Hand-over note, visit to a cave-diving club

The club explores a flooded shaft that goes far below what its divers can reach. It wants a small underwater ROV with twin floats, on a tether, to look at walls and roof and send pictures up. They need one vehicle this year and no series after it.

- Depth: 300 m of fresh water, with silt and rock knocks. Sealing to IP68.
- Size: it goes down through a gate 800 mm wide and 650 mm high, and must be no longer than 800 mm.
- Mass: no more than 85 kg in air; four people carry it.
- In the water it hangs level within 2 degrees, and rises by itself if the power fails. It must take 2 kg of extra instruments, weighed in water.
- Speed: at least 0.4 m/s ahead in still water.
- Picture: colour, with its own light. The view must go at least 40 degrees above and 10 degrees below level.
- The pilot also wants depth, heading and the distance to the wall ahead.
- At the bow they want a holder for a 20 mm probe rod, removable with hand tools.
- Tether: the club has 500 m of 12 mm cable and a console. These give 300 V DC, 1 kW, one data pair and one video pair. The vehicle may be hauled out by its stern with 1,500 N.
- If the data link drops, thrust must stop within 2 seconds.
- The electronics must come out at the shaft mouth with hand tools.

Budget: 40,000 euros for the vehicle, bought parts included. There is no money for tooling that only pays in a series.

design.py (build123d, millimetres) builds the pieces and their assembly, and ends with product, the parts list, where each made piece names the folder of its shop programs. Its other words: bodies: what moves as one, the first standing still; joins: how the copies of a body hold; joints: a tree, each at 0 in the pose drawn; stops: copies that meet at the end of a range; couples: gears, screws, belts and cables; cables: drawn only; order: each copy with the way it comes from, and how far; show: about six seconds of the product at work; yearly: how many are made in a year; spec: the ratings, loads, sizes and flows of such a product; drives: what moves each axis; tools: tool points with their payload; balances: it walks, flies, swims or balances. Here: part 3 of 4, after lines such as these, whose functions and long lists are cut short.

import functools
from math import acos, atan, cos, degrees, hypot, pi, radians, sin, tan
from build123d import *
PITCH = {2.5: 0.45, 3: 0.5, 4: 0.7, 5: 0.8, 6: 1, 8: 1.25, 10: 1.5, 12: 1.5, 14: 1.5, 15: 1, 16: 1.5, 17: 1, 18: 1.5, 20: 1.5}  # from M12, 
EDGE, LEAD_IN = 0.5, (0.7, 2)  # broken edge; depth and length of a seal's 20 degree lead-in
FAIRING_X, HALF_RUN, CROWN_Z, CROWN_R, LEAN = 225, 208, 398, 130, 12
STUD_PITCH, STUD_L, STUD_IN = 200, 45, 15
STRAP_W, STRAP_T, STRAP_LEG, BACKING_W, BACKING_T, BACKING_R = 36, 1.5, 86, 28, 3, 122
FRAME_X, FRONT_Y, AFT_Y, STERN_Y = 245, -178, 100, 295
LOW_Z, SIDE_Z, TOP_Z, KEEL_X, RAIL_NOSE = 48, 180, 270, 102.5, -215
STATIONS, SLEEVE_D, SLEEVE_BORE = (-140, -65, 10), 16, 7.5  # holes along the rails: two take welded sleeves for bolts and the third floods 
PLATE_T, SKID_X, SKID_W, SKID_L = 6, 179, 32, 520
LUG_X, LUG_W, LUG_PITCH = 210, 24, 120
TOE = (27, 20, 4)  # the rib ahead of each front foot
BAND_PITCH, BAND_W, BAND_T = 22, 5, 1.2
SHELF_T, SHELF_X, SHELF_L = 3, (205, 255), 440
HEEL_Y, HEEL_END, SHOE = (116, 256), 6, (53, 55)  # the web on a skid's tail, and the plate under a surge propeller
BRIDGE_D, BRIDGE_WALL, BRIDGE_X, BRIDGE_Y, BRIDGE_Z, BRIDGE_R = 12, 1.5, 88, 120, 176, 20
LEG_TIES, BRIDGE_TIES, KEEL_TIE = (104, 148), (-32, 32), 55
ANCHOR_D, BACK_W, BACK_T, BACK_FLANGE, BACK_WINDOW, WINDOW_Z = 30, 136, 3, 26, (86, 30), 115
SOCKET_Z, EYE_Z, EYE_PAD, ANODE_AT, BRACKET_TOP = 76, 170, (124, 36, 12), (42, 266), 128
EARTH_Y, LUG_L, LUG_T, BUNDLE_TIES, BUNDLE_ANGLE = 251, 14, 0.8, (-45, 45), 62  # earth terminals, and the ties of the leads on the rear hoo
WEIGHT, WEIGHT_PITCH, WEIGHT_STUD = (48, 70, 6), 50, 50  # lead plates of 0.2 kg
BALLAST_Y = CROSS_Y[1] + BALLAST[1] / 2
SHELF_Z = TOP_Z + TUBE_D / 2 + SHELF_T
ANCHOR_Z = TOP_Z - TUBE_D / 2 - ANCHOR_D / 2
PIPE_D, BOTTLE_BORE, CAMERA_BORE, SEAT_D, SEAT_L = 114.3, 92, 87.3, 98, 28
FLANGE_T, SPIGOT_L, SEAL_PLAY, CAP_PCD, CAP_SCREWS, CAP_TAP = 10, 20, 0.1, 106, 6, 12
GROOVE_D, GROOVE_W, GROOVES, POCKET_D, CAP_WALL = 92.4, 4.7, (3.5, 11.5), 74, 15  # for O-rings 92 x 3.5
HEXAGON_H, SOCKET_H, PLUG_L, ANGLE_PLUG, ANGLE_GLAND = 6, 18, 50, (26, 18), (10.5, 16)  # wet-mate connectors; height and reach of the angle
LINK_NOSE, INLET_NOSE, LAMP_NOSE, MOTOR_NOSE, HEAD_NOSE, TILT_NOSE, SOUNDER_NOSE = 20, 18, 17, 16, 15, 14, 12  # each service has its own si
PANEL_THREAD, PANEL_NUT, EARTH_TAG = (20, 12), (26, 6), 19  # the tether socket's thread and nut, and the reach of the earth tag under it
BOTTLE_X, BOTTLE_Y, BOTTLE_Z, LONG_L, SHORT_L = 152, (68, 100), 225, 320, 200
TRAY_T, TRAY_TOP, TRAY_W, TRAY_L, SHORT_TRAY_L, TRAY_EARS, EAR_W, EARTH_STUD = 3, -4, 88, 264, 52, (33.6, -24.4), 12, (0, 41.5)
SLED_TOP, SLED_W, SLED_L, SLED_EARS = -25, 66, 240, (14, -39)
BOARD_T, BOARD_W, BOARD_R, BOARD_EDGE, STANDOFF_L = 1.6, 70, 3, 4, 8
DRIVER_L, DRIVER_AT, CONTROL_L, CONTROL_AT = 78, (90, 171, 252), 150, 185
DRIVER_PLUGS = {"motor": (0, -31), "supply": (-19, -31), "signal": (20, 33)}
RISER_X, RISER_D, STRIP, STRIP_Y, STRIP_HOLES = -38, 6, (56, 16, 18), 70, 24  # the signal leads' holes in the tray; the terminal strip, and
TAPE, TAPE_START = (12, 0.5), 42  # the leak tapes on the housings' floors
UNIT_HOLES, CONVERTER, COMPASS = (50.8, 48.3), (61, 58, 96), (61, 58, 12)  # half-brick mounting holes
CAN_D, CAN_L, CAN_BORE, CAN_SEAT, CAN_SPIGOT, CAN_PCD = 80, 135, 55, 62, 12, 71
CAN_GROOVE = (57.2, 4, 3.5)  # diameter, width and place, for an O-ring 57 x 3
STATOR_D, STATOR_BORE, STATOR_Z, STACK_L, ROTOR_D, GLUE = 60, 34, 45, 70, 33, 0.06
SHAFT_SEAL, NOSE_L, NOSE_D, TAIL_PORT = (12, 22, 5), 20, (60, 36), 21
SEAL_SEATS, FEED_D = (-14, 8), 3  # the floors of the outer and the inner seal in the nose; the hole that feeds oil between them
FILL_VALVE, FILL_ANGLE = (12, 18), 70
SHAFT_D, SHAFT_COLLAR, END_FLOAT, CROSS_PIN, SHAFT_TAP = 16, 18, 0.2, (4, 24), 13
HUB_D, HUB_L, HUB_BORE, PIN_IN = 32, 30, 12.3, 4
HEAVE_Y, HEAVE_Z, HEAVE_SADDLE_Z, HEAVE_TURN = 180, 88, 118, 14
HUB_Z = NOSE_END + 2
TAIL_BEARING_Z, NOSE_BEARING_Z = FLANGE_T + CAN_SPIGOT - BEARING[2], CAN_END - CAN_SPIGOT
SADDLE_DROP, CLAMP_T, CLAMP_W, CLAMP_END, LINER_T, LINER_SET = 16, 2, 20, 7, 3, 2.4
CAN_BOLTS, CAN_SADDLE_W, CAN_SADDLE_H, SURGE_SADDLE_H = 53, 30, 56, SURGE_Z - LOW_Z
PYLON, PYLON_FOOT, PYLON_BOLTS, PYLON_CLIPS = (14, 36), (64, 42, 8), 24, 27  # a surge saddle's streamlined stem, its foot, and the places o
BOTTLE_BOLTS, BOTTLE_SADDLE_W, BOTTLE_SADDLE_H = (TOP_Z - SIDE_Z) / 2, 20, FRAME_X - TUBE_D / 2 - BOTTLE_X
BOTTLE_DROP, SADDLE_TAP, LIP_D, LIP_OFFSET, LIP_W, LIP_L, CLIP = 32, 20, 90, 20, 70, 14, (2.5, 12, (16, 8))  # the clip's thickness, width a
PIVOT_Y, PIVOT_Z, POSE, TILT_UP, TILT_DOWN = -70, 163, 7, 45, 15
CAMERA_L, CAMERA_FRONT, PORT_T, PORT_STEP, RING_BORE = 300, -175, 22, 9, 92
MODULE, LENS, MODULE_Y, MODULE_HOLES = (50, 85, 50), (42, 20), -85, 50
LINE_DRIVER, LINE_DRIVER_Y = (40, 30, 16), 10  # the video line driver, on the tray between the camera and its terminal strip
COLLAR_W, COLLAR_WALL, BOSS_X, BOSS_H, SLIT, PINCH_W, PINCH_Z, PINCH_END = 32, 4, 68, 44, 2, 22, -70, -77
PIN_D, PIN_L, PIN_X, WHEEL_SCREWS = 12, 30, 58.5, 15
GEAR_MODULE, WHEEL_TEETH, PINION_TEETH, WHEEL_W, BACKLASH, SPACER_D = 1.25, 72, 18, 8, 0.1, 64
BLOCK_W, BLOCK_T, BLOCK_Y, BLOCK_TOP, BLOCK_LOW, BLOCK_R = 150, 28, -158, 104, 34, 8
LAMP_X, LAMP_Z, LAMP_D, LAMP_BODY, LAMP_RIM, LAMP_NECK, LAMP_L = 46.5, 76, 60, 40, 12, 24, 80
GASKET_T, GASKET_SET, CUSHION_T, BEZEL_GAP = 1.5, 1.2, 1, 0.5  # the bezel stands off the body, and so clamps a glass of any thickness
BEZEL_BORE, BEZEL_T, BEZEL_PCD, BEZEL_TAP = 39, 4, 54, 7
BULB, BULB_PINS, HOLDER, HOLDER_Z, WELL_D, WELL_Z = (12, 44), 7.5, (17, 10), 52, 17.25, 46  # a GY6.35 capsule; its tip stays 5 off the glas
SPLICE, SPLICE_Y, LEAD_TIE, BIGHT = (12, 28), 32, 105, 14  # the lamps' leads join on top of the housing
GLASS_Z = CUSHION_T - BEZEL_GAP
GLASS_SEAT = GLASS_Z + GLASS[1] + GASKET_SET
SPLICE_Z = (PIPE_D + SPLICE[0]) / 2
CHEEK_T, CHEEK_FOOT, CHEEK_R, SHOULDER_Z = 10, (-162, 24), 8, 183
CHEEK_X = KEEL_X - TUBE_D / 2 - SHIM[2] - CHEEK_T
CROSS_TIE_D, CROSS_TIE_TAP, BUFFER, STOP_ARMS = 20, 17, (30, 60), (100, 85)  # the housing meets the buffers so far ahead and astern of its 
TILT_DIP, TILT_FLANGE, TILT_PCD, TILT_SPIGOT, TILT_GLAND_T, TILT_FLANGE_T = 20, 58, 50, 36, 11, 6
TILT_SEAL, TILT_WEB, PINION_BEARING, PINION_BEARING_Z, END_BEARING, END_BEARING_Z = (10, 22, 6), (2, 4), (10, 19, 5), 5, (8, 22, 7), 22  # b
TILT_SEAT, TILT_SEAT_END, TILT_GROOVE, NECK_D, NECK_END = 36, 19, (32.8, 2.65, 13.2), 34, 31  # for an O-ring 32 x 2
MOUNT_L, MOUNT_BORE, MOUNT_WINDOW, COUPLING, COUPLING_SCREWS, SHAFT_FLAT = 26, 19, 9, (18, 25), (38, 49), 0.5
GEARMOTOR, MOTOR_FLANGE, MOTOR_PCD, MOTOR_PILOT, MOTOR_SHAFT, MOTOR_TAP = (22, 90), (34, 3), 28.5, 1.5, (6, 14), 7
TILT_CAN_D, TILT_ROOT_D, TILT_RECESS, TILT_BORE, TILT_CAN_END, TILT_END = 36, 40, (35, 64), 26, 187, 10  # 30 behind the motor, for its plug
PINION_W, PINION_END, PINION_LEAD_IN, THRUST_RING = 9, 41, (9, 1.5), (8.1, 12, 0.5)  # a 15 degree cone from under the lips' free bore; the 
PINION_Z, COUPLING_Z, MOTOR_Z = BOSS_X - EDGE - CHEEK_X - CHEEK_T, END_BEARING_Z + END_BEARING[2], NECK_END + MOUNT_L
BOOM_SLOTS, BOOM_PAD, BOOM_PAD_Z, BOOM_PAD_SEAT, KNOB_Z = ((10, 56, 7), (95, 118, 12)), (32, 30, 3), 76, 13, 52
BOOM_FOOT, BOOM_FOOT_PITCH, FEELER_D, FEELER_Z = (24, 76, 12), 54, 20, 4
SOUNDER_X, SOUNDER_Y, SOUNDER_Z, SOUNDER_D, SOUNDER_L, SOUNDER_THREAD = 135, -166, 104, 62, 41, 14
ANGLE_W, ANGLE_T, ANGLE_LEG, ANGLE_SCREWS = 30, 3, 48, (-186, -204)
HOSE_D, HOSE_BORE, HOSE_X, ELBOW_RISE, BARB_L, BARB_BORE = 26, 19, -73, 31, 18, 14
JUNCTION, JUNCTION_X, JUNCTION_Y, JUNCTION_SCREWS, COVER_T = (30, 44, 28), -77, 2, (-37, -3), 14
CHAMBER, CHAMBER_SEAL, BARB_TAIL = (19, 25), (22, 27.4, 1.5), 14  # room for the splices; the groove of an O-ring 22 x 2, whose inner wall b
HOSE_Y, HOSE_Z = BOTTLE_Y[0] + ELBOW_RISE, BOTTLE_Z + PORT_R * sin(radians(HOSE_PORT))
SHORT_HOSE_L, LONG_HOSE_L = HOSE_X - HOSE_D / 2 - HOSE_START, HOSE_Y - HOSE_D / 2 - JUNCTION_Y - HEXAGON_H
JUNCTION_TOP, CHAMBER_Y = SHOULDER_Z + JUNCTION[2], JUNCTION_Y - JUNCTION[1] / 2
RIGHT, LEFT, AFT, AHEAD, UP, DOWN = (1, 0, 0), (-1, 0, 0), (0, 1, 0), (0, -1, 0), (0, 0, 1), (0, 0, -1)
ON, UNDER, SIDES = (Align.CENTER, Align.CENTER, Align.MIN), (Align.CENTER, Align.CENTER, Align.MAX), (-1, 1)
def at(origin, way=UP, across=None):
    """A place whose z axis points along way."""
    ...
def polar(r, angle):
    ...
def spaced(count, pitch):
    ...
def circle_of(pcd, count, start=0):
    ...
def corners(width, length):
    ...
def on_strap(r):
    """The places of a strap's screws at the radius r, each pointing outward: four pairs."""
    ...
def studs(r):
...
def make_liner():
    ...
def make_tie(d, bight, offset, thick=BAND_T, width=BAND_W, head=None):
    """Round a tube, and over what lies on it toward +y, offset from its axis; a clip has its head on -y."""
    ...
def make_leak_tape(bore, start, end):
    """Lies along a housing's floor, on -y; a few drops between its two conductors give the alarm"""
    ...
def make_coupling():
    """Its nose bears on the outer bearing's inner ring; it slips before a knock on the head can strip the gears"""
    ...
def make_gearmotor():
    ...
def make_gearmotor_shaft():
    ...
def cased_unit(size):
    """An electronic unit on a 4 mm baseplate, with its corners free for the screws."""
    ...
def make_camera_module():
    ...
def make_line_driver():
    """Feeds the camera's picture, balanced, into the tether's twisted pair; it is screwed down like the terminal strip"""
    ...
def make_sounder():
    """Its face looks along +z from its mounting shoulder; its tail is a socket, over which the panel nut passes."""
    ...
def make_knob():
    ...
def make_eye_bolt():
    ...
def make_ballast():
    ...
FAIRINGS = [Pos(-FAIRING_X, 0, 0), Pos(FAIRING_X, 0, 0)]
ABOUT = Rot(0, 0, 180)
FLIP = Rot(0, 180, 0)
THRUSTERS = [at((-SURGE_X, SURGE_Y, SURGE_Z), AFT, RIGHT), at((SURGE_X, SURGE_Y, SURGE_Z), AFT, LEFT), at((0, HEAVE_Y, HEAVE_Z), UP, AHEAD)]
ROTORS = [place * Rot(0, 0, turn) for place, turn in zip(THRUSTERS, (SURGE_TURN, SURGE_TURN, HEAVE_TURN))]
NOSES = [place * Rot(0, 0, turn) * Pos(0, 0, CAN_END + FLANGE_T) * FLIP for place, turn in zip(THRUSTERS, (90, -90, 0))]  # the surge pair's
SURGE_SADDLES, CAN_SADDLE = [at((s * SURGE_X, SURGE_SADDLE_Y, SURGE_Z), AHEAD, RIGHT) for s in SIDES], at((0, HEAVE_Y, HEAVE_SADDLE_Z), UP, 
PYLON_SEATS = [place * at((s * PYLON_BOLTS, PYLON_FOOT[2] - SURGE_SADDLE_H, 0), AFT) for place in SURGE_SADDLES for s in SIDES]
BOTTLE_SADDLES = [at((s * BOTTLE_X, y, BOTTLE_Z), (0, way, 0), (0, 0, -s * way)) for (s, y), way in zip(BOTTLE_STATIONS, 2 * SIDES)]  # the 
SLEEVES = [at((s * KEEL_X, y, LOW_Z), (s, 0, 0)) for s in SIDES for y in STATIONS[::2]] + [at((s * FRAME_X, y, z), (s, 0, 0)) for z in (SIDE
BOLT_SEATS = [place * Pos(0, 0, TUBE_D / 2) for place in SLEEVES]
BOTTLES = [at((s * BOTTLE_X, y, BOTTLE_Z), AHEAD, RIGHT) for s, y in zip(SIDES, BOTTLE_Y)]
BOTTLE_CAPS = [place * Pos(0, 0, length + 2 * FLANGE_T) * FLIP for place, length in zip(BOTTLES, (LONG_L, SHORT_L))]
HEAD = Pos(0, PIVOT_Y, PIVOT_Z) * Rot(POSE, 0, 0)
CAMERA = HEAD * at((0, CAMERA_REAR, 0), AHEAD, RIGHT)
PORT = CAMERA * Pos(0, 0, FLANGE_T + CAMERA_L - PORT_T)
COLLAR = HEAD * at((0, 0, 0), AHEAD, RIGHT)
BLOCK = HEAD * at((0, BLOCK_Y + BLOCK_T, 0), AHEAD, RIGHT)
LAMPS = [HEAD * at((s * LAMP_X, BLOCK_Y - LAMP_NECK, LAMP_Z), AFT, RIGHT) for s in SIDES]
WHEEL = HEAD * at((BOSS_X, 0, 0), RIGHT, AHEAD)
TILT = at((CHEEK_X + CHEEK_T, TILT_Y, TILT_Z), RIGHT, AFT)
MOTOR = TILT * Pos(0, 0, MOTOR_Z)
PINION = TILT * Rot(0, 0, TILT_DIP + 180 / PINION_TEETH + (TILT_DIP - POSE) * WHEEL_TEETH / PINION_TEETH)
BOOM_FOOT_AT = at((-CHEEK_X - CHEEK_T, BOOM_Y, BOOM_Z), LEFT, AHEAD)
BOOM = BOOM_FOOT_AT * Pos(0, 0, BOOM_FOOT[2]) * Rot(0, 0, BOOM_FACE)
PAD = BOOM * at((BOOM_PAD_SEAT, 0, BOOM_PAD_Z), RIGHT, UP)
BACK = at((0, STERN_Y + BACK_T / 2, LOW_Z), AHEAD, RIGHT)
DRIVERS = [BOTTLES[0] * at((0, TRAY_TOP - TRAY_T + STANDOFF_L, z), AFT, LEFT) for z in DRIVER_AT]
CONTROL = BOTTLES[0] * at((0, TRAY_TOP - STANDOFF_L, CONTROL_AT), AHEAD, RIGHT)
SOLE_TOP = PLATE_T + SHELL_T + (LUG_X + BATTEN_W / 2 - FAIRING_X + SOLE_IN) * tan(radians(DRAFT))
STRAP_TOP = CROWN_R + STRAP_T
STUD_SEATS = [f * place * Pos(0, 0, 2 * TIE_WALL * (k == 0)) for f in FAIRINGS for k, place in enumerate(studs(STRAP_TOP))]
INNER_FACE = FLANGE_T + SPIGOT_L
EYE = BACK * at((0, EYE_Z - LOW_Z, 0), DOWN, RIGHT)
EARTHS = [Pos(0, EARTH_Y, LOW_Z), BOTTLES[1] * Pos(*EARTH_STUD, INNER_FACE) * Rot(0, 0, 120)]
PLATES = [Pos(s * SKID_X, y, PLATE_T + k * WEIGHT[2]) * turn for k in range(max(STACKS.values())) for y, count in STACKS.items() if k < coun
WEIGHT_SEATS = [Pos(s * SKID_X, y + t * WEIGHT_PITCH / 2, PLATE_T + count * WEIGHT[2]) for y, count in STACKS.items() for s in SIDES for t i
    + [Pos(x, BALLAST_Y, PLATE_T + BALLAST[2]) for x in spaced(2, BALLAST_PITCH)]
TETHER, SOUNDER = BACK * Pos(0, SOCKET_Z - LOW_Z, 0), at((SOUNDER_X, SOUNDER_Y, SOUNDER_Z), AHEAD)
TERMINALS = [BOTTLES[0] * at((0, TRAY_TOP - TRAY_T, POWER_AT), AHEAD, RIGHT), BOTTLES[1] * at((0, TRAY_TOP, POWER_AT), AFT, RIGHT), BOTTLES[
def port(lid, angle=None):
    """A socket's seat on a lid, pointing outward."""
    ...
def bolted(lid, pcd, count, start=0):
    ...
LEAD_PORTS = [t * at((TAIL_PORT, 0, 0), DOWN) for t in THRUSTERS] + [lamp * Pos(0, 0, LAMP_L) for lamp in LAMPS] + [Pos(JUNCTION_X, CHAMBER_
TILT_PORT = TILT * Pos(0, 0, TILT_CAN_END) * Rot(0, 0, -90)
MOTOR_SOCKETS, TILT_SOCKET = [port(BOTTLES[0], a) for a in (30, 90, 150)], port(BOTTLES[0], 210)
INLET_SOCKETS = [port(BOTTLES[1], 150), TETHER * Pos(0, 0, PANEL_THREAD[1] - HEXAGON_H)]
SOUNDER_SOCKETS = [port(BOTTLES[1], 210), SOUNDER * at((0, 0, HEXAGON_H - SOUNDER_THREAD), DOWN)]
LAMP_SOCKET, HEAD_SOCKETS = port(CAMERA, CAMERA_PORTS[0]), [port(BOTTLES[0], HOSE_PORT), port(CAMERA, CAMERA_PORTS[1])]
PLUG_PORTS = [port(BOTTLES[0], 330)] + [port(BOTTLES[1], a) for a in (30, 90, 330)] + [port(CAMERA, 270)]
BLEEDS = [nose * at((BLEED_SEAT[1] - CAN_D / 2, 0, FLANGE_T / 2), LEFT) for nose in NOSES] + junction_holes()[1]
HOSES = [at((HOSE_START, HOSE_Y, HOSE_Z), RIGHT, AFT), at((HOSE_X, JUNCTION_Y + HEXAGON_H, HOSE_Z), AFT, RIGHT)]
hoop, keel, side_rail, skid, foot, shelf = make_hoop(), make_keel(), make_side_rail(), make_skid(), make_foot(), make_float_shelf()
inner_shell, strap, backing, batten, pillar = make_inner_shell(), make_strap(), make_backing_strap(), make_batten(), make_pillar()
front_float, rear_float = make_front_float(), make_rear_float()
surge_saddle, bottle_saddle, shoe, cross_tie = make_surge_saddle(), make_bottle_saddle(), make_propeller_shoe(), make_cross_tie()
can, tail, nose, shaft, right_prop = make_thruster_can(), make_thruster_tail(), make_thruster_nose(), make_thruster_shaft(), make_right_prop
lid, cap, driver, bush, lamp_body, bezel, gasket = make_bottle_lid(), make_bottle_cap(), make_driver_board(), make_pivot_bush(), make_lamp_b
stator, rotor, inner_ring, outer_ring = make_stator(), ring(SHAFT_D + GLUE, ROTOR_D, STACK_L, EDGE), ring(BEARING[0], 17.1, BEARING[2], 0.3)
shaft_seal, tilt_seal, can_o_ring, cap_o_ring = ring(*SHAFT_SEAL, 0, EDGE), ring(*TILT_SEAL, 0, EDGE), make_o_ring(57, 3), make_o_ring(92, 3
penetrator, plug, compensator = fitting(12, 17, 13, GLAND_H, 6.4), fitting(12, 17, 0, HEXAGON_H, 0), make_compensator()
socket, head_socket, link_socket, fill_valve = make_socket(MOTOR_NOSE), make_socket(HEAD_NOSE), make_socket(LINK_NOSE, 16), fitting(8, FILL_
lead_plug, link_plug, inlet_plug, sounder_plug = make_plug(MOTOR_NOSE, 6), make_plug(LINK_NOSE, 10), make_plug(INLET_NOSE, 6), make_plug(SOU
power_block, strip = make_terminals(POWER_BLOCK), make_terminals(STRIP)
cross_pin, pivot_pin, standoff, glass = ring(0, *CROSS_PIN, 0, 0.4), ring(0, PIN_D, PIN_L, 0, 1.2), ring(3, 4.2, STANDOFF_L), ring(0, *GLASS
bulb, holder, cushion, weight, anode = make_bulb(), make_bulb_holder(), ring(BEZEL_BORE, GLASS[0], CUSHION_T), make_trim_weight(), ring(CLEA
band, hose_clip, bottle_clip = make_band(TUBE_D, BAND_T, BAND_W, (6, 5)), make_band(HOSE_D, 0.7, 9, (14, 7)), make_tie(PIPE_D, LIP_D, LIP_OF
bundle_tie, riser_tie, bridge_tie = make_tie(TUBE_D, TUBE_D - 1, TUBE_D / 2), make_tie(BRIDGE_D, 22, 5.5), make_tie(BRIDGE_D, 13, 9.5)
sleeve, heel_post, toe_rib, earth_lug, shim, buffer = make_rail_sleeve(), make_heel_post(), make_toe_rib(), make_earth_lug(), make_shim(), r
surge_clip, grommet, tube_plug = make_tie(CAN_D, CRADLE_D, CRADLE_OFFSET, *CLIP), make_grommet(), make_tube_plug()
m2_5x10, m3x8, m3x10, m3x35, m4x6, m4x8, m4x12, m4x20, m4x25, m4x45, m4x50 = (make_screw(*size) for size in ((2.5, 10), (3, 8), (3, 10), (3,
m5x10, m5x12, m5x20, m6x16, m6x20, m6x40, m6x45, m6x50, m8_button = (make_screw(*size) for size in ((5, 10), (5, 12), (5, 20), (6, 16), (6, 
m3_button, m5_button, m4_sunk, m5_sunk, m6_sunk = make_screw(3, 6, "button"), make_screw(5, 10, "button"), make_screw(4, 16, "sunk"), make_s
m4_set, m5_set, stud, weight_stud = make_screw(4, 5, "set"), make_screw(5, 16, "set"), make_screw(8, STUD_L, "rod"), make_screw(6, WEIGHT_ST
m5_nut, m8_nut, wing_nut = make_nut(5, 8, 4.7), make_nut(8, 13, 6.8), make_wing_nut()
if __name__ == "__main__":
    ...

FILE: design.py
    m5_washer, m6_washer, m8_washer, wide_washer = ring(5.3, 10, 1), ring(6.4, 12, 1.6), ring(8.4, 16, 1.6), ring(5.3, 15, 1.2)
    bearings = [t * Pos(0, 0, z) for t in THRUSTERS for z in (TAIL_BEARING_Z, NOSE_BEARING_Z)]
    lids = [*BOTTLES, *BOTTLE_CAPS, CAMERA]

    assembly = Compound(children=[
        Pos() * make_crossmember(),  # Crossmember-1
        *[p * skid for p in (Pos(-SKID_X, 0, 0) * ABOUT, Pos(SKID_X, 0, 0))],  # Skid
        *[at((s * SKID_X, y + PLATE_T / 2, PLATE_T), AHEAD, RIGHT) * foot for y in (FRONT_Y, AFT_Y) for s in SIDES],  # Foot
        *[at((s * SKID_X + TOE[2] / 2, FRONT_Y - PLATE_T / 2, PLATE_T), LEFT, AHEAD) * toe_rib for s in SIDES],  # Toe rib
        *[at((0, y, LOW_Z), AHEAD, RIGHT) * hoop for y in (FRONT_Y, AFT_Y)],  # Hoop
        *[Pos(s * KEEL_X, 0, LOW_Z) * keel for s in SIDES],  # Keel
        *[Pos(s * FRAME_X, 0, SIDE_Z) * side_rail for s in SIDES],  # Side rail
        Pos(0, STERN_Y, TOP_Z) * ABOUT * make_upper_rail(),  # Upper rail-1
        *[p * sleeve for p in SLEEVES],  # Rail sleeve
        *[at((s * SKID_X - PLATE_T / 2, 0, PLATE_T), RIGHT, AFT) * heel_post for s in SIDES],  # Heel post
        *[Pos(s * (SKID_X - SKID_W / 2), (SKID_L - SHOE[1]) / 2 - 3, 0) * turn * shoe for s, turn in zip(SIDES, (Pos(), ABOUT))],  # Propeller shoe
        Pos(0, 0, LOW_Z - PLATE_T) * make_deck(),  # Deck-1
        at((0, BRIDGE_Y, LOW_Z), AHEAD, RIGHT) * make_cable_bridge(),  # Cable bridge-1
        at((0, HEAVE_Y + CAN_SADDLE_H + PLATE_T, LOW_Z), AHEAD, RIGHT) * make_heave_bracket(),  # Heave bracket-1
        BACK * make_rear_plate(),  # Rear plate-1
        EYE * make_eye_pad(),  # Eye pad-1
        at((0, STERN_Y, ANCHOR_Z), RIGHT) * make_anchor_tube(),  # Anchor tube-1
        *[f * Pos(0, 0, SHELF_Z - SHELF_T) * turn * shelf for f, turn in zip(FAIRINGS, (ABOUT, Pos()))],  # Float shelf
        *[at((s * SKID_X + x, FRONT_Y, LOW_Z), RIGHT, UP) * ABOUT * band for s in SIDES for x in spaced(2, BAND_PITCH)],  # Blue band
        *[at((s * FRAME_X, RAIL_NOSE, TOP_Z), AHEAD) * tube_plug for s in SIDES],  # Tube plug
        *[at((x, AFT_Y, LOW_Z), RIGHT, AFT) * Rot(0, 0, BUNDLE_ANGLE - 90) * bundle_tie for x in BUNDLE_TIES],  # Bundle tie
        at((KEEL_X, KEEL_TIE, LOW_Z), AFT, LEFT) * bundle_tie,  # Bundle tie-3
        *[at((-BRIDGE_X, BRIDGE_Y, z), UP, AFT) * riser_tie for z in LEG_TIES],  # Riser tie
        *[p * bridge_tie for p in (*(at((BRIDGE_X, BRIDGE_Y, z), UP, AHEAD) for z in LEG_TIES), *(at((x, BRIDGE_Y, BRIDGE_Z), RIGHT, AFT) for x in BRIDGE_TIES))],  # Bridge tie

        *[t * can for t in THRUSTERS],  # Thruster can
        *[t * tail for t in THRUSTERS],  # Thruster tail
        *[n * nose for n in NOSES],  # Thruster nose
        *[t * Pos(0, 0, STATOR_Z) * stator for t in THRUSTERS],  # Stator
        *[r * Pos(0, 0, STATOR_Z) * rotor for r in ROTORS],  # Rotor
        *[r * shaft for r in ROTORS],  # Thruster shaft
        *[b * inner_ring for b in bearings],  # Bearing inner ring
        *[b * outer_ring for b in bearings],  # Bearing outer ring
        *[p * Pos(0, 0, FLANGE_T + CAN_GROOVE[2] + CAN_GROOVE[1] / 2) * can_o_ring for pair in zip(THRUSTERS, NOSES) for p in pair],  # Can O-ring
        *[n * Pos(0, 0, z) * shaft_seal for n in NOSES for z in (SEAL_SEATS[1], SEAL_SEATS[0] - SHAFT_SEAL[2])],  # Shaft seal
        *[p * m4x20 for pair in zip(THRUSTERS, NOSES) for end in pair for p in bolted(end, CAN_PCD, 4, 45)],  # Can screw
        *[t * at((-TAIL_PORT, 0, 0), DOWN) * compensator for t in THRUSTERS],  # Oil compensator

        *[t * at((*polar(TAIL_PORT, FILL_ANGLE), 0), DOWN) * fill_valve for t in THRUSTERS],  # Fill valve
        *[p * m4x8 for p in BLEEDS],  # Bleed screw
        *[r * at((0, -CROSS_PIN[1] / 2, HUB_Z + PIN_IN), AFT) * cross_pin for r in ROTORS],  # Cross pin
        ROTORS[0] * Pos(0, 0, HUB_Z) * make_left_propeller(),  # Left-hand propeller-1
        *[r * Pos(0, 0, HUB_Z) * right_prop for r in ROTORS[1:]],  # Right-hand propeller
        *[r * Pos(0, 0, HUB_Z + HUB_L) * wide_washer for r in ROTORS],  # Propeller washer
        *[r * Pos(0, 0, HUB_Z + HUB_L + 1.2) * m5x12 for r in ROTORS],  # Propeller screw
        *[p * surge_saddle for p in SURGE_SADDLES],  # Surge saddle
        *[p * m6_washer for p in PYLON_SEATS],  # Surge washer
        *[p * Pos(0, 0, 1.6) * m6x16 for p in PYLON_SEATS],  # Surge bolt
        *[p * Pos(0, 0, s * PYLON_CLIPS) * ABOUT * surge_clip for p in SURGE_SADDLES for s in SIDES],  # Surge clip
        CAN_SADDLE * make_can_saddle(),  # Can saddle-1
        CAN_SADDLE * make_can_strap(),  # Can strap-1
        CAN_SADDLE * make_liner(),  # Can liner-1
        *[CAN_SADDLE * at((s * CAN_BOLTS, CLAMP_T - SADDLE_DROP, 0), AFT) * m6x50 for s in SIDES],  # Can bolt

        BOTTLES[0] * Pos(0, 0, FLANGE_T) * make_long_bottle(),  # Long bottle-1
        BOTTLES[1] * Pos(0, 0, FLANGE_T) * make_short_bottle(),  # Short bottle-1
        *[b * lid for b in BOTTLES],  # Bottle lid
        *[b * cap for b in BOTTLE_CAPS],  # Bottle cap
        *[p * Pos(0, 0, FLANGE_T + z + GROOVE_W / 2) * cap_o_ring for p in lids for z in GROOVES],  # Cap O-ring
        PORT * Pos(0, 0, GROOVES[1] + GROOVE_W / 2) * cap_o_ring,  # Cap O-ring-11
        *[p * m4x20 for end in lids for p in bolted(end, CAP_PCD, CAP_SCREWS)],  # Cap screw
        *[p * penetrator for p in LEAD_PORTS],  # Penetrator
        TILT_PORT * make_angle_penetrator(),  # Angle penetrator-1
        *[p * socket for p in MOTOR_SOCKETS],  # Lid socket
        *[p * lead_plug for p in MOTOR_SOCKETS],  # Lead plug
        INLET_SOCKETS[0] * make_socket(INLET_NOSE),  # Inlet socket-1
        *[p * inlet_plug for p in INLET_SOCKETS],  # Inlet plug
        TILT_SOCKET * make_socket(TILT_NOSE),  # Tilt socket-1
        TILT_SOCKET * make_plug(TILT_NOSE, 5),  # Tilt plug-1
        SOUNDER_SOCKETS[0] * make_socket(SOUNDER_NOSE),  # Sounder socket-1
        *[p * sounder_plug for p in SOUNDER_SOCKETS],  # Sounder plug
        *[p * head_socket for p in HEAD_SOCKETS],  # Head socket
        HEAD_SOCKETS[1] * Rot(0, 0, -90) * make_angle_plug(HEAD_NOSE),  # Angle plug-1
        LAMP_SOCKET * make_socket(LAMP_NOSE),  # Lamp socket-1
        LAMP_SOCKET * Rot(0, 0, -90) * make_angle_plug(LAMP_NOSE),  # Lamp plug-1
        *[port(b) * link_socket for b in BOTTLES],  # Link socket
        *[port(b) * link_plug for b in BOTTLES],  # Link plug
        *[p * plug for p in PLUG_PORTS],  # Vent plug
        port(BOTTLES[1], 270) * fitting(12, 17, 16, 22, 0),  # Depth sensor-1
        BOTTLES[0] * make_board_tray(),  # Board tray-1
        BOTTLES[1] * make_power_tray(),  # Power tray-1
        *[p * power_block for p in TERMINALS[:2]],  # Power block
        *[p * at((x, 0, -TRAY_T), DOWN) * m3x8 for p in TERMINALS for x in spaced(2, STRIP_HOLES)],  # Terminal screw
        BOTTLES[0] * make_leak_tape(BOTTLE_BORE, TAPE_START, LONG_L + 2 * FLANGE_T - TAPE_START),  # Long leak tape-1
        BOTTLES[1] * make_leak_tape(BOTTLE_BORE, TAPE_START, SHORT_L + 2 * FLANGE_T - TAPE_START),  # Short leak tape-1
        *[BOTTLES[0] * at((RISER_X, TRAY_TOP, z + DRIVER_PLUGS["signal"][1]), AFT) * grommet for z in DRIVER_AT],  # Grommet
        *[p * Pos(s * ears[0], ears[1], INNER_FACE + TRAY_T) * m4x12 for p, ears in ((BOTTLES[0], TRAY_EARS), (BOTTLES[1], TRAY_EARS), (CAMERA, SLED_EARS)) for s in SIDES],  # Tray screw
        *[BOTTLES[0] * at((x, TRAY_TOP - TRAY_T * (side > 0), z), (0, side, 0)) * standoff for x, z, side in standoff_holes()],  # Standoff
        *[d * driver for d in DRIVERS],  # Driver board
        CONTROL * make_control_board(),  # Control board-1
        *[p * Pos(x, y, BOARD_T) * m3_button for p, length in (*((d, DRIVER_L) for d in DRIVERS), (CONTROL, CONTROL_L)) for x, y in board_holes(length)],  # Board screw
        BOTTLE_CAPS[0] * Pos(0, 0, INNER_FACE) * cased_unit(COMPASS),  # Compass-1
        BOTTLE_CAPS[1] * Pos(0, 0, INNER_FACE) * cased_unit(CONVERTER),  # Converter-1
        *[b * Pos(x, y, INNER_FACE + 4) * m3x10 for b in BOTTLE_CAPS for x, y in corners(*UNIT_HOLES)],  # Unit screw
        *[p * bottle_saddle for p in BOTTLE_SADDLES],  # Bottle saddle
        *[p * Pos(0, 0, (BOTTLE_SADDLE_W + LIP_L) / 2) * ABOUT * bottle_clip for p in BOTTLE_SADDLES],  # Bottle clip
        *[p * Pos(0, 0, 1.6) * m6x45 for p in BOLT_SEATS[4:]],  # Bottle bolt
        *[p * Pos(0, 0, 1.6) * m6x40 for p in BOLT_SEATS[:4]],  # Cheek bolt
        *[p * m6_washer for p in BOLT_SEATS],  # Rail washer

        CAMERA * Pos(0, 0, FLANGE_T) * make_camera_tube(),  # Camera tube-1
        CAMERA * make_camera_lid(),  # Camera lid-1
        CAMERA * make_camera_tray(),  # Camera tray-1
        HEAD * Pos(0, MODULE_Y, 0) * make_camera_module(),  # Camera module-1
        HEAD * Pos(0, LINE_DRIVER_Y, SLED_TOP) * make_line_driver(),  # Video line driver-1
        *[p * strip for p in (HEAD * Pos(0, STRIP_Y, SLED_TOP), TERMINALS[2])],  # Terminal strip
        CAMERA * make_leak_tape(CAMERA_BORE, TAPE_START, FLANGE_T + CAMERA_L - PORT_T - 2),  # Camera leak tape-1
        *[HEAD * at((x, y, SLED_TOP - TRAY_T), DOWN) * m3x8 for x, y in SLED_SCREWS],  # Module screw
        PORT * make_port(),  # Port-1
        PORT * Pos(0, 0, PORT_T) * make_port_ring(),  # Port ring-1
        *[PORT * Pos(x, y, PORT_T + FLANGE_T) * m4x20 for x, y in circle_of(CAP_PCD, CAP_SCREWS)],  # Ring screw
        COLLAR * make_collar(),  # Collar-1
        COLLAR * at((PINCH_W / 2, PINCH_Z, 0), RIGHT) * m5x20,  # Pinch screw-1
        COLLAR * Pos(0, 0, -LEAD_TIE) * make_tie(PIPE_D, BIGHT, PIPE_D / 2),  # Lead tie-1
        COLLAR * Pos(0, SPLICE_Z, -SPLICE_Y - SPLICE[1] / 2) * ring(0, *SPLICE, 0, -3),  # Lamp splice-1
        COLLAR * Pos(0, 0, -SPLICE_Y) * make_tie(PIPE_D, SPLICE[0], SPLICE_Z),  # Splice tie-1
        *[HEAD * at((s * PIN_X, 0, 0), (s, 0, 0)) * pivot_pin for s in SIDES],  # Pivot pin
        WHEEL * make_tilt_wheel(),  # Tilt wheel-1
        *[WHEEL * Pos(0, s * WHEEL_SCREWS, WHEEL_W - 0.12) * m4_sunk for s in SIDES],  # Wheel screw
        HEAD * at((-BOSS_X, 0, 0), LEFT) * make_pivot_spacer(),  # Pivot spacer-1
        BLOCK * make_lamp_block(),  # Lamp block-1
        *[BLOCK * p * m4x45 for p in block_screws()],  # Block screw
        *[p * lamp_body for p in LAMPS],  # Lamp body
        *[p * Pos(0, 0, HOLDER_Z) * holder for p in LAMPS],  # Bulb holder
        *[p * Pos(0, 0, HOLDER_Z) * bulb for p in LAMPS],  # Bulb
        *[p * Pos(0, 0, GLASS_SEAT - GASKET_T) * gasket for p in LAMPS],  # Lamp gasket
        *[p * Pos(0, 0, GLASS_Z) * glass for p in LAMPS],  # Lamp glass
        *[p * Pos(0, 0, -BEZEL_GAP) * cushion for p in LAMPS],  # Lamp cushion
        *[p * Pos(0, 0, -BEZEL_GAP) * FLIP * ABOUT * bezel for p in LAMPS],  # Bezel
        *[p * at((x, y, -BEZEL_GAP - BEZEL_T), DOWN) * m2_5x10 for p in LAMPS for x, y in circle_of(BEZEL_PCD, 3, 30)],  # Bezel screw
        *[BLOCK * at((s * LAMP_X, LAMP_Z + LAMP_BODY / 2 + 16, BLOCK_T / 2), AFT) * m5_set for s in SIDES],  # Lamp set screw
        *[BLOCK * at((s * LAMP_X, BLOCK_TOP, BLOCK_T / 2), AFT) * m5_washer for s in SIDES],  # Lamp washer
        *[BLOCK * at((s * LAMP_X, BLOCK_TOP + 1, BLOCK_T / 2), AFT) * m5_nut for s in SIDES],  # Lamp lock nut

        at((-CHEEK_X - CHEEK_T, 0, 0), RIGHT, AFT) * make_left_cheek(),  # Left cheek-1
        at((CHEEK_X, 0, 0), RIGHT, AFT) * make_right_cheek(),  # Right cheek-1
        *[at((s * CHEEK_X, PIVOT_Y, PIVOT_Z), (s, 0, 0)) * bush for s in SIDES],  # Pivot bush
        *[at((0, y, z), RIGHT) * cross_tie for y, z in CROSS_TIES],  # Cross tie
        *[at((-BUFFER[1] / 2, y, z), RIGHT) * buffer for y, z in CROSS_TIES],  # Tilt buffer
        *[at((s * (CHEEK_X + CHEEK_T - 0.13), y, z), (s, 0, 0)) * m6_sunk for s in SIDES for y, z in CROSS_TIES],  # Cross tie screw
        *[at((s * (CHEEK_X + CHEEK_T), y, LOW_Z), (s, 0, 0), (0, s, 0)) * shim for s in SIDES for y in STATIONS[::2]],  # Cradle shim
        TILT * make_tilt_gland(),  # Tilt gland-1
        *[TILT * Pos(0, 0, TILT_WEB[0] - k * TILT_SEAL[2]) * tilt_seal for k in (1, 2)],  # Tilt seal
        PINION * make_pinion(),  # Pinion-1
        TILT * Pos(0, 0, END_BEARING_Z - THRUST_RING[2]) * ring(*THRUST_RING),  # Thrust ring-1
        TILT * Pos(0, 0, PINION_BEARING_Z) * ring(PINION_BEARING[0], 12.9, PINION_BEARING[2], 0.3),  # Pinion bearing inner ring-1
        TILT * Pos(0, 0, PINION_BEARING_Z) * ring(13.5, *PINION_BEARING[1:], 0, 0.3),  # Pinion bearing outer ring-1
        TILT * Pos(0, 0, END_BEARING_Z) * ring(END_BEARING[0], 12.5, END_BEARING[2], 0.3),  # End bearing inner ring-1
        TILT * Pos(0, 0, END_BEARING_Z) * ring(13.1, *END_BEARING[1:], 0, 0.3),  # End bearing outer ring-1
        PINION * make_coupling(),  # Slip coupling-1
        *[PINION * at((d / 2 - SHAFT_FLAT + 5, 0, z), RIGHT) * m4_set for d, z in zip((END_BEARING[0], MOTOR_SHAFT[0]), COUPLING_SCREWS)],  # Pinion set screw
        TILT * make_motor_mount(),  # Motor mount-1
        MOTOR * make_gearmotor(),  # Gearmotor-1
        PINION * Pos(0, 0, MOTOR_Z) * make_gearmotor_shaft(),  # Gearmotor shaft-1
        *[MOTOR * Pos(x, y, MOTOR_FLANGE[1]) * m3x35 for x, y in circle_of(MOTOR_PCD, 2)],  # Motor screw
        TILT * make_tilt_can(),  # Tilt can-1
        TILT * make_leak_tape(TILT_BORE, TILT_RECESS[1] + 2, TILT_CAN_END - TILT_END - 8),  # Tilt leak tape-1
        TILT * Pos(0, 0, TILT_GROOVE[2] + TILT_GROOVE[1] / 2) * make_o_ring(32, 2),  # Tilt O-ring-1
        *[TILT * Pos(x, y, TILT_GLAND_T + TILT_FLANGE_T) * m4x25 for x, y in circle_of(TILT_PCD, 4, 45)],  # Tilt screw

        BOOM_FOOT_AT * make_boom_foot(),  # Boom foot-1
        BOOM * make_boom(),  # Boom-1
        BOOM * make_feeler(),  # Feeler-1
        PAD * make_boom_pad(),  # Boom pad-1
        PAD * Pos(0, 0, BOOM_PAD[2]) * make_screw(5, 20, "button"),  # Pad screw-1
        BOOM * at((0, FEELER_D / 2, KNOB_Z), AFT) * make_knob(),  # Boom knob-1
        *[BOOM_FOOT_AT * Pos(0, y, BOOM_FOOT[2]) * m5x20 for y in spaced(2, BOOM_FOOT_PITCH)],  # Boom screw
        Pos(CHEEK_X + CHEEK_T, SOUNDER_Y, SOUNDER_Z) * make_sounder_bracket(),  # Sounder bracket-1
        *[at((CHEEK_X + CHEEK_T + ANGLE_T, y, SOUNDER_Z), RIGHT) * m5x10 for y in ANGLE_SCREWS],  # Bracket screw
        SOUNDER * make_sounder(),  # Sounder-1
        at((SOUNDER_X, SOUNDER_Y + ANGLE_T, SOUNDER_Z), AFT) * make_nut(16, 24, 8),  # Panel nut-1
        HEAD_SOCKETS[0] * make_elbow_plug(),  # Elbow plug-1
        HOSES[0] * ring(HOSE_BORE, HOSE_D, SHORT_HOSE_L),  # Short hose-1
        HOSES[1] * ring(HOSE_BORE, HOSE_D, LONG_HOSE_L),  # Long hose-1
        Pos(HOSE_X, HOSE_Y, HOSE_Z) * make_hose_elbow(),  # Hose elbow-1
        *[h * Pos(0, 0, z) * hose_clip for h, length in zip(HOSES, (SHORT_HOSE_L, LONG_HOSE_L)) for z in (8, length - 8)],  # Hose clip
        Pos() * make_junction_block(),  # Junction block-1
        Pos(JUNCTION_X, CHAMBER_Y, JUNCTION_TOP - CHAMBER_SEAL[2] / 2) * make_o_ring(22, 2),  # Junction O-ring-1
        Pos() * make_junction_cover(),  # Junction cover-1
        junction_holes()[0] * fitting(12, 22, HOSE_BORE, HEXAGON_H + BARB_L, 8, BARB_TAIL),  # Hose barb-1
        *[p * Pos(0, 0, COVER_T) * m4x50 for p in junction_holes()[2]],  # Junction screw

        TETHER * FLIP * make_tether_socket(),  # Tether socket-1
        TETHER * Pos(0, 0, BACK_T) * make_earth_tag(),  # Earth tag-1
        TETHER * Pos(0, 0, BACK_T + LUG_T) * make_nut(PANEL_THREAD[0], *PANEL_NUT),  # Tether nut-1
        EYE * Pos(0, 0, EYE_PAD[2]) * make_eye_bolt(),  # Eye bolt-1
        *[p * earth_lug for p in EARTHS],  # Earth lug
        *[p * Pos(0, 0, LUG_T) * m4x6 for p in EARTHS],  # Earth screw
        *[Pos(x, y, LOW_Z) * anode for x, y in ANODES],  # Anode
        *[Pos(x, y, LOW_Z + 14) * m6x20 for x, y in ANODES],  # Anode screw
        *[Pos(p.position.X, p.position.Y, WEIGHT_STUD + EDGE) * weight_stud for p in WEIGHT_SEATS],  # Weight stud
        *[p * weight for p in PLATES],  # Trim weight
        Pos(0, BALLAST_Y, PLATE_T) * make_ballast(),  # Ballast-1
        *[p * m6_washer for p in WEIGHT_SEATS],  # Weight washer
        *[p * Pos(0, 0, 1.6) * wing_nut for p in WEIGHT_SEATS],  # Weight nut

        *[f * Pos(0, y, SHELF_Z) * pillar for f in FAIRINGS for y in spaced(3, STUD_PITCH)],  # Pillar
        *[f * at((0, y, SHELF_Z - SHELF_T), DOWN) * m8_button for f in FAIRINGS for y in spaced(3, STUD_PITCH)],  # Pillar screw
        *[f * at((0, 0, CROWN_Z), AHEAD, RIGHT) * front_float for f in FAIRINGS],  # Front float
        *[f * at((0, 0, CROWN_Z), AFT, LEFT) * rear_float for f in FAIRINGS],  # Rear float
        *[f * backing for f in FAIRINGS],  # Backing strap
        *[f * turn * inner_shell for f, turn in zip(FAIRINGS, (Pos(), ABOUT))],  # Inner shell
        FAIRINGS[0] * make_left_shell(),  # Left shell-1
        FAIRINGS[1] * make_right_shell(),  # Right shell-1
        *[Pos(s * LUG_X, 0, SOLE_TOP) * batten for s in SIDES],  # Batten
        *[at((s * LUG_X, y, 0.1), DOWN) * m5_sunk for s in SIDES for y in spaced(3, LUG_PITCH)],  # Sole screw
        *[f * strap for f in FAIRINGS],  # Strap
        *[f * p * m5_button for f in FAIRINGS for p in on_strap(STRAP_TOP)],  # Strap screw
        *[f * p * stud for f in FAIRINGS for p in studs(BACKING_R - STUD_IN + STUD_L)],  # Stud
        Pos(0, -STUD_PITCH, CROWN_Z + STRAP_TOP) * make_tie_bar(),  # Tie bar-1
        *[p * m8_washer for p in STUD_SEATS],  # Stud washer
        *[p * Pos(0, 0, 1.6) * m8_nut for p in STUD_SEATS],  # Stud nut
    ])


# ---------------------------------------------------------------- the product


def made(folder, material, finish):
    return {"folder": folder, "material": material, "finish": finish}


def bought(name, finish="stainless steel", **more):
    return {"bought": name, "finish": finish, **more}


def male(d, start, end):
    return [{"male": True, "d": d, "pitch": PITCH[d], "from": [0, 0, start], "to": [0, 0, end]}]


def female(d, start, end):
    return [{"male": False, "d": d, "pitch": PITCH[d], "from": start, "to": end}]


def some(name, *numbers):
    return [f"{name}-{n}" for n in numbers]


def run(name, first, last):
    return some(name, *range(first, last + 1))


def point(place, x=0, y=0, z=0):
    return tuple((place * Pos(x, y, z)).position)


def way_of(place, z=1):
    return tuple(place.z_axis.direction * z)


def put(copies, way=None, travel=60, **more):
    copies = [copies] if isinstance(copies, str) else copies
    return {"put": copies, **({"from": list(way), "travel": travel} if way else {}), **more}

def lead(d, *points, bodies=(), finish="black rubber"):
    """A cable along straight runs between points, its corners bent to a little over three diameters; bodies name the first points' bodies."""
    spots, r = [Vector(p) for p in points], 3.3 * d
    names = [*bodies, *[bodies[-1] if bodies else "frame"] * len(spots)]
    ways = [(b - a).normalized() for a, b in zip(spots, spots[1:])]
    through = [(names[0], spots[0], ways[0])]
    for name, corner, a, b in zip(names[1:], spots[1:], ways, ways[1:]):
        half = radians(a.get_angle(b)) / 2
        apex = [(name, corner + (b - a).normalized() * (r / cos(half) - r), (a + b).normalized())] if half > 0.5 else []
        through += [(name, corner - a * r * tan(half), a), *apex, (name, corner + b * r * tan(half), b)]
    through.append((names[len(spots) - 1], spots[-1], ways[-1]))
    kept = [p for k, p in enumerate(through) if k == 0 or (p[1] - through[k - 1][1]).length > 0.5]
    return {"d": d, "finish": finish, "through": [[name, [round(v, 2) for v in p], [round(v, 4) for v in way]] for name, p, way in kept]}


STEEL, ALLOY, ACETAL = "stainless steel 316", "aluminium 6061-T6", "acetal (POM)"
GREY, PALE, BLACK, ORANGE, BRIGHT = "#a9adb2 paint", "#c3c6ca paint", "#1b1c1f paint", "#f23a12 plastic", "stainless steel"
BLACK_PLASTIC = "#1c1c1e plastic"
MOTOR_UNIT = "frameless brushless motor 60 x 70, 48 V 250 W, 1.5 N m at 1300 rpm"
GEARMOTOR_UNIT = "DC gear motor 22 mm with encoder and power-off brake, 12 V 6 W, 189:1, 1.7 N m, 3 N m peak"
SOCKET = "wet-mate bulkhead socket with tails, keyed, {}, M{}x1.5 with face seal, 100 bar"
PLUG = "wet-mate {} with locking sleeve, moulded on its lead, {}, 100 bar"
CONTACTS = {LINK_NOSE: "2 contacts of 25 A and 8 of 3 A", INLET_NOSE: "8 shrouded contacts, earth first, 600 V 10 A", LAMP_NOSE: "4 contacts, 60 V 10 A", MOTOR_NOSE: "3 contacts, 300 V 10 A",
            HEAD_NOSE: "10 contacts, 60 V 5 A", TILT_NOSE: "9 contacts, 60 V 3 A", SOUNDER_NOSE: "4 contacts, 60 V 3 A"}
TERMINAL_THREADS = [thread for x in spaced(2, STRIP_HOLES) for thread in female(3, [x, 0, 0], [x, 0, 7])]


def bought_socket(nose, grams, thread=12):
    return bought(SOCKET.format(CONTACTS[nose], thread), grams=grams, threads=male(thread, 0, -8) + male(nose, HEXAGON_H, SOCKET_H))


def bought_plug(nose, grams, kind="plug", finish="black rubber"):
    return bought(PLUG.format(kind, CONTACTS[nose]), finish, grams=grams, threads=female(nose, [0, 0, HEXAGON_H], [0, 0, SOCKET_H + 1]))


PIECES = {
    **{name: made(name.lower().replace(" ", "_"), STEEL, GREY) for name in ("Crossmember", "Skid", "Foot", "Hoop", "Keel", "Side rail", "Upper rail", "Deck", "Heave bracket", "Rear plate", "Anchor tube", "Float shelf")},
    **{name: made(name.lower().replace(" ", "_"), "ABS", ORANGE) for name in ("Inner shell", "Left shell", "Right shell")},
    **{name: made(name.lower().replace(" ", "_"), STEEL, BRIGHT) for name in ("Strap", "Backing strap", "Batten", "Tie bar", "Thruster shaft", "Pinion")},
    **{name: made(name.lower().replace(" ", "_"), STEEL, BLACK) for name in ("Can strap", "Sounder bracket", "Cable bridge")},
    **{name: made(name.lower().replace(" ", "_"), ALLOY, "#1b1c1f anodised aluminium") for name in ("Thruster can", "Thruster tail", "Long bottle", "Short bottle", "Bottle lid", "Bottle cap", "Camera tube", "Camera lid", "Port ring", "Collar",
                                                                                                    "Left cheek", "Right cheek", "Cross tie")},
    **{name: made(name.lower().replace(" ", "_"), ALLOY, PALE) for name in ("Tilt gland", "Tilt can", "Boom", "Boom foot", "Boom pad")},
    **{name: made(name.lower().replace(" ", "_"), ACETAL, BLACK_PLASTIC) for name in ("Can saddle", "Bottle saddle", "Feeler")},
    **{name: made(name.lower().replace(" ", "_"), ALLOY, "#64666d anodised aluminium") for name in ("Lamp block", "Junction block", "Junction cover")},
    "Pivot spacer": made("pivot_spacer", "PVC", "#64666d plastic"),
    "Tilt wheel": made("tilt_wheel", ALLOY, "#c3c6ca anodised aluminium"),
    "Pivot bush": made("pivot_bush", ACETAL, "#dcdcd6 plastic"),
    "Lamp body": made("lamp_body", ALLOY, "#e6e8ec anodised aluminium"),  # polished before it is anodised
    "Bezel": made("bezel", STEEL, "chrome"),
    **{name: made(name.lower().replace(" ", "_"), "aluminium 5052-H32", "aluminium") for name in ("Board tray", "Power tray", "Camera tray")},
    **{name: made(name.lower().replace(" ", "_"), "FR4", "green plastic") for name in ("Driver board", "Control board")},
    "Thruster nose": made("thruster_nose", ALLOY, "#22303f anodised aluminium"),
    "Left-hand propeller": made("left_propeller", "PA12", BLACK_PLASTIC),
    "Right-hand propeller": made("right_propeller", "PA12", BLACK_PLASTIC),
    "Surge saddle": made("surge_saddle", "PA12", BLACK_PLASTIC),
    "Front float": made("front_float", "foam", "#b9c45a plastic"),
    "Rear float": made("rear_float", "foam", "#f0661e plastic"),
    "Pillar": made("pillar", ALLOY, "aluminium"),
    "Motor mount": made("motor_mount", ALLOY, "aluminium"),
    "Port": made("port", "acrylic", "clear"),
    "Lamp gasket": made("lamp_gasket", "silicone", "#d8d8d8 plastic"),
    **{name: made(name.lower().replace(" ", "_"), STEEL, GREY) for name in ("Rail sleeve", "Heel post", "Propeller shoe", "Eye pad", "Toe rib")},
    "Stator": bought(MOTOR_UNIT, "copper", grams=820),
    "Rotor": bought(MOTOR_UNIT, "blackened steel", grams=340),
    "Gearmotor": bought(GEARMOTOR_UNIT, grams=180),
    "Gearmotor shaft": bought(GEARMOTOR_UNIT, grams=5),
    "Bearing inner ring": bought("BEARING 6001"),
    "Bearing outer ring": bought("BEARING 6001"),
    **{f"{name} bearing {side} ring": bought(f"BEARING {size}") for name, size in (("Pinion", 6800), ("End", 608)) for side in ("inner", "outer")},
    "Slip coupling": bought("tolerance-ring slip coupling 18 x 25, bores 8 and 6, slips at 2.4 N m", grams=32, threads=[t for z in COUPLING_SCREWS for t in female(4, [COUPLING[0] / 2, 0, z], [MOTOR_SHAFT[0] / 2, 0, z])]),
    "Thrust ring": bought("hardened shim ring 8 x 12 x 0.5", grams=0.3),
    "Tilt buffer": bought("rubber buffer sleeve 30 x 60, push fit on a 20 mm bar", "black rubber", material="rubber EPDM", grams=28),
    "Cradle shim": bought("slotted stainless shim pack 30 x 35, 2 mm, made up to suit", grams=15),
    "Shaft seal": bought("radial shaft lip seal 12 x 22 x 5, NBR, stainless spring", "black rubber", material="rubber NBR", grams=3),
    "Tilt seal": bought("pressure shaft lip seal 10 x 22 x 6, NBR, 40 bar", "black rubber", material="rubber NBR", grams=4),
    "Can O-ring": bought("ORING 57x3", "black rubber", material="rubber NBR"),
    "Cap O-ring": bought("ORING 92x3.5", "black rubber", material="rubber NBR"),
    "Tilt O-ring": bought("ORING 32x2", "black rubber", material="rubber NBR"),
    "Junction O-ring": bought("ORING 22x2", "black rubber", material="rubber NBR"),
    "Lamp cushion": bought("fibre cushion ring 39 x 45 x 1 for a sight glass", "#d8d8d8 plastic", material="phenolic laminate", grams=0.6),
    "Penetrator": bought("potted cable penetrator gland M12x1.5 with face seal, 100 bar", grams=20, threads=male(12, 0, -8)),
    "Angle penetrator": bought("potted right-angle cable penetrator gland, adjustable, M12x1.5 with face seal, 100 bar", grams=28, threads=male(12, 0, -8)),
    "Lid socket": bought_socket(MOTOR_NOSE, 32),
    "Link socket": bought_socket(LINK_NOSE, 56, 16),
    "Inlet socket": bought_socket(INLET_NOSE, 40),
    "Lamp socket": bought_socket(LAMP_NOSE, 36),
    "Head socket": bought_socket(HEAD_NOSE, 30),
    "Tilt socket": bought_socket(TILT_NOSE, 28),
    "Sounder socket": bought_socket(SOUNDER_NOSE, 26),
    "Lead plug": bought_plug(MOTOR_NOSE, 20),
    "Link plug": bought_plug(LINK_NOSE, 36),
    "Inlet plug": bought_plug(INLET_NOSE, 26, finish="#b01818 plastic"),
    "Lamp plug": bought_plug(LAMP_NOSE, 20, "right-angle plug"),
    "Angle plug": bought_plug(HEAD_NOSE, 18, "right-angle plug"),
    "Elbow plug": bought_plug(HEAD_NOSE, 36, "right-angle plug, with a 19 mm barb for an oil-filled hose and", "#1b1c1f anodised aluminium"),
    "Tilt plug": bought_plug(TILT_NOSE, 16),
    "Sounder plug": bought_plug(SOUNDER_NOSE, 12),
    "Lamp splice": bought("cast resin Y splice 12 x 28 for three leads", BLACK_PLASTIC, grams=5),
    "Bleed screw": bought("sealing socket screw M4 x 8, with an O-ring under its head", grams=1.6, threads=male(4, 0, -8)),
    "Vent plug": bought("vacuum test plug M12x1.5 with face seal", grams=18, threads=male(12, 0, -8)),
    "Oil compensator": bought("oil compensator, 25 ml NBR rolling diaphragm, spring-biased to 0.2 bar, M10 with face seal", BLACK_PLASTIC, grams=60, threads=male(10, 0, -8)),
    "Fill valve": bought("oil fill nipple with check valve and sealing cap, M8 with face seal, 100 bar", grams=14, threads=male(8, 0, -8)),
    "Depth sensor": bought("depth and temperature sensor 40 bar, 12 V, RS-485, M12x1.5 with face seal", grams=40, threads=male(12, 0, -8)),
    "Tether socket": bought(f"subsea feed-through panel socket, wet-mate on both sides, {CONTACTS[INLET_NOSE]}, M20x1.5", "brass", grams=150,
                            threads=male(PANEL_THREAD[0], 0, -PANEL_THREAD[1]) + male(INLET_NOSE, -PANEL_THREAD[1], HEXAGON_H - SOCKET_H - PANEL_THREAD[1])),
    "Tether nut": bought("panel lock nut M20x1.5, 26 across flats, 6 high", "brass", grams=14, threads=female(PANEL_THREAD[0], [0, 0, 0], [0, 0, PANEL_NUT[1]])),
    "Earth tag": bought("earth tag M20, tinned", "aluminium", material="brass", grams=2),
    "Sounder": bought(f"echo sounder 200 kHz, 12 V 2 W, RS-485, 500 m, with a wet-mate socket of {CONTACTS[SOUNDER_NOSE]}", BLACK_PLASTIC, grams=220,
                      threads=male(16, 0, -SOUNDER_THREAD) + male(SOUNDER_NOSE, -SOUNDER_THREAD, HEXAGON_H - SOCKET_H - SOUNDER_THREAD)),
    "Converter": bought("DC-DC converter 300 V to 48 V 1000 W, fused, baseplate cooled, with flying leads", "aluminium", grams=750),
    "Compass": bought("compass and attitude module 5 V 0.3 W, with a coiled lead of 400 mm", BLACK_PLASTIC, grams=45),
    "Camera module": bought("colour autofocus block camera 12 V 4 W", BLACK_PLASTIC, grams=260,
                            threads=[{"male": False, "d": 3, "pitch": 0.5, "from": [0, y, -MODULE[2] / 2], "to": [0, y, 7 - MODULE[2] / 2]} for y in spaced(2, MODULE_HOLES)]),
    "Video line driver": bought("video line driver, 75 ohm composite to balanced 100 ohm twisted pair, with pre-emphasis for 600 m, 12 V 0.5 W", BLACK_PLASTIC, grams=20, threads=TERMINAL_THREADS),
    "Terminal strip": bought("terminal strip, 10 ways, 12 A", "#8a8d90 plastic", material="PA6", grams=22, threads=TERMINAL_THREADS),
    "Power block": bought("shrouded distribution terminal block, 5 poles with links, 400 V 32 A", "#8a8d90 plastic", material="PA6", grams=30, threads=TERMINAL_THREADS),
    **{f"{name} leak tape": bought("self-adhesive leak tape with two bare conductors, 12 wide, cut to length", "white plastic", material="PET", grams=grams) for name, grams in (("Long", 2), ("Short", 1), ("Camera", 2), ("Tilt", 0.6))},
    "Bulb": bought("halogen capsule bulb GY6.35, 24 V 50 W, 12 x 44", "clear", material="glass", grams=4),
    "Bulb holder": bought("ceramic lamp holder GY6.35", "white plastic", material="ceramic", grams=6),
    "Lamp glass": bought("toughened borosilicate sight glass DIN 7080, 45 x 10, 40 bar", "clear", material="glass", grams=35),
    "Short hose": bought("braided PVC hose 19 x 26, cut to length", "#a7a69c plastic", material="PVC", grams=17),
    "Long hose": bought("braided PVC hose 19 x 26, cut to length", "#a7a69c plastic", material="PVC", grams=25),
    "Hose elbow": bought("barbed hose elbow 19 mm, 90 degrees", "#a7a69c plastic", material="PA6", grams=14),
    "Hose barb": bought("hose barb 19 mm, M12x1.5", "#a7a69c plastic", material="PA6", grams=10, threads=male(12, 0, -BARB_TAIL)),
    "Hose clip": bought("worm-drive hose clip 20-32", grams=12),
    "Blue band": bought("cable tie 5 mm", "#1e78d2 plastic", material="PA6", grams=1, flexible=True),
    **{name: bought("cable tie 5 x 430", BLACK_PLASTIC, material="PA6", grams=3, flexible=True) for name in ("Lead tie", "Splice tie")},
    **{name: bought("cable tie 5 x 200", BLACK_PLASTIC, material="PA6", grams=1, flexible=True) for name in ("Bundle tie", "Riser tie", "Bridge tie")},
    "Earth lug": bought("toothed ring terminal M4, tinned", "aluminium", material="copper", grams=1),
    "Can liner": bought("ribbed self-adhesive rubber strip 20 x 3, 130 long", "black rubber", material="rubber EPDM", grams=7),
    "Bottle clip": bought("rubber-sleeved stainless worm-drive clip 110-130, 12 wide", "black rubber", material=STEEL, grams=45),
    "Surge clip": bought("rubber-sleeved stainless worm-drive clip 80-100, 12 wide", "black rubber", material=STEEL, grams=36),
    "Grommet": bought("rubber grommet for a 6 mm hole in 3 mm sheet", "black rubber", material="rubber NBR", grams=0.2),
    "Tube plug": bought("vented plug for tube 25 x 3", "#a9adb2 plastic", material="PA6", grams=3),
    "Boom knob": bought("ball thumb screw M3 x 5", grams=2.5, threads=male(3, 5, 0)),
    "Eye bolt": bought("lifting eye bolt DIN 580 M10", grams=100, threads=male(10, 0, -17)),
    "Anode": bought("magnesium disc anode 40 x 14", "aluminium", grams=30),
    "Trim weight": bought("coated lead trim plate 70 x 48 x 6, 0.22 kg", GREY, grams=220),
    "Ballast": bought("coated lead ballast bar 170 x 60 x 25, 2.85 kg", BLACK, grams=2850),
    "Propeller washer": bought("wide washer ISO 7093 M5", grams=1.5),
    "Ring screw": bought("ISO4762 M4x20", "blackened steel", material=STEEL),
    **{name: bought(size) for name, size in {
        "Can screw": "ISO4762 M4x20", "Cap screw": "ISO4762 M4x20", "Cross pin": "ISO2338 4x24", "Propeller screw": "ISO4762 M5x12", "Can bolt": "ISO4762 M6x50", "Surge bolt": "ISO4762 M6x16",
        "Surge washer": "ISO7089 M6", "Lamp washer": "ISO7089 M5",
        "Tray screw": "ISO4762 M4x12", "Standoff": "STANDOFF M3x8", "Board screw": "ISO7380 M3x6", "Unit screw": "ISO4762 M3x10", "Terminal screw": "ISO4762 M3x8", "Bottle bolt": "ISO4762 M6x45",
        "Cheek bolt": "ISO4762 M6x40", "Rail washer": "ISO7089 M6", "Cross tie screw": "ISO10642 M6x25", "Module screw": "ISO4762 M3x8", "Pinch screw": "ISO4762 M5x20", "Pivot pin": "ISO2338 12x30",
        "Wheel screw": "ISO10642 M4x16", "Block screw": "ISO4762 M4x45", "Bezel screw": "ISO4762 M2.5x10", "Lamp set screw": "ISO4026 M5x16", "Lamp lock nut": "ISO4032 M5", "Motor screw": "ISO4762 M3x35",
        "Pinion set screw": "ISO4026 M4x5", "Tilt screw": "ISO4762 M4x25", "Pad screw": "ISO7380 M5x20", "Boom screw": "ISO4762 M5x20", "Bracket screw": "ISO4762 M5x10", "Panel nut": "ISO4035 M16x1.5",
        "Junction screw": "ISO4762 M4x50", "Earth screw": "ISO4762 M4x6", "Anode screw": "ISO4762 M6x20", "Weight stud": "ROD M6x50", "Weight washer": "ISO7089 M6", "Weight nut": "DIN315 M6",
        "Pillar screw": "ISO7380 M8x20", "Sole screw": "ISO10642 M5x16", "Strap screw": "ISO7380 M5x10", "Stud": "ROD M8x45",
        "Stud washer": "ISO7089 M8", "Stud nut": "ISO4032 M8"}.items()},
}

PROPELLERS = ["Left-hand propeller-1", "Right-hand propeller-1", "Right-hand propeller-2"]
THRUST = ["left surge", "right surge", "heave"]
ROTOR_BODIES = {f"{name} rotor": [f"{piece}-{k + 1}" for piece in ("Rotor", "Thruster shaft", "Cross pin", "Propeller washer", "Propeller screw")] + [PROPELLERS[k]] + run("Bearing inner ring", 2 * k + 1, 2 * k + 2)
                for k, name in enumerate(THRUST)}
HEAD_BODY = [f"{piece}-1" for piece in ("Camera tube", "Camera lid", "Camera tray", "Camera module", "Camera leak tape", "Port", "Port ring", "Collar", "Pinch screw", "Terminal strip", "Tilt wheel", "Pivot spacer",
                                         "Lamp block", "Lamp splice", "Splice tie", "Lead tie", "Angle plug", "Lamp plug", "Lamp socket", "Video line driver")] \
    + [copy for piece in ("Pivot pin", "Wheel screw", "Block screw", "Lamp body", "Bulb holder", "Bulb", "Lamp glass", "Lamp cushion", "Lamp gasket", "Bezel", "Lamp set screw", "Lamp washer", "Lamp lock nut") for copy in run(piece, 1, 2)] \
    + run("Module screw", 1, len(SLED_SCREWS)) + run("Bezel screw", 1, 6) + run("Ring screw", 1, 6) + run("Cap screw", 25, 30) + run("Cap O-ring", 9, 11) + run("Tray screw", 5, 6) + run("Penetrator", 4, 5) + ["Head socket-2", "Vent plug-5"]
PINION_BODY = [f"{piece}-1" for piece in ("Pinion", "Thrust ring", "Pinion bearing inner ring", "End bearing inner ring", "Slip coupling", "Gearmotor shaft")] + run("Pinion set screw", 1, 2)
TAPED = {"Long leak tape-1": "Long bottle-1", "Short leak tape-1": "Short bottle-1", "Camera leak tape-1": "Camera tube-1", "Tilt leak tape-1": "Tilt can-1"}
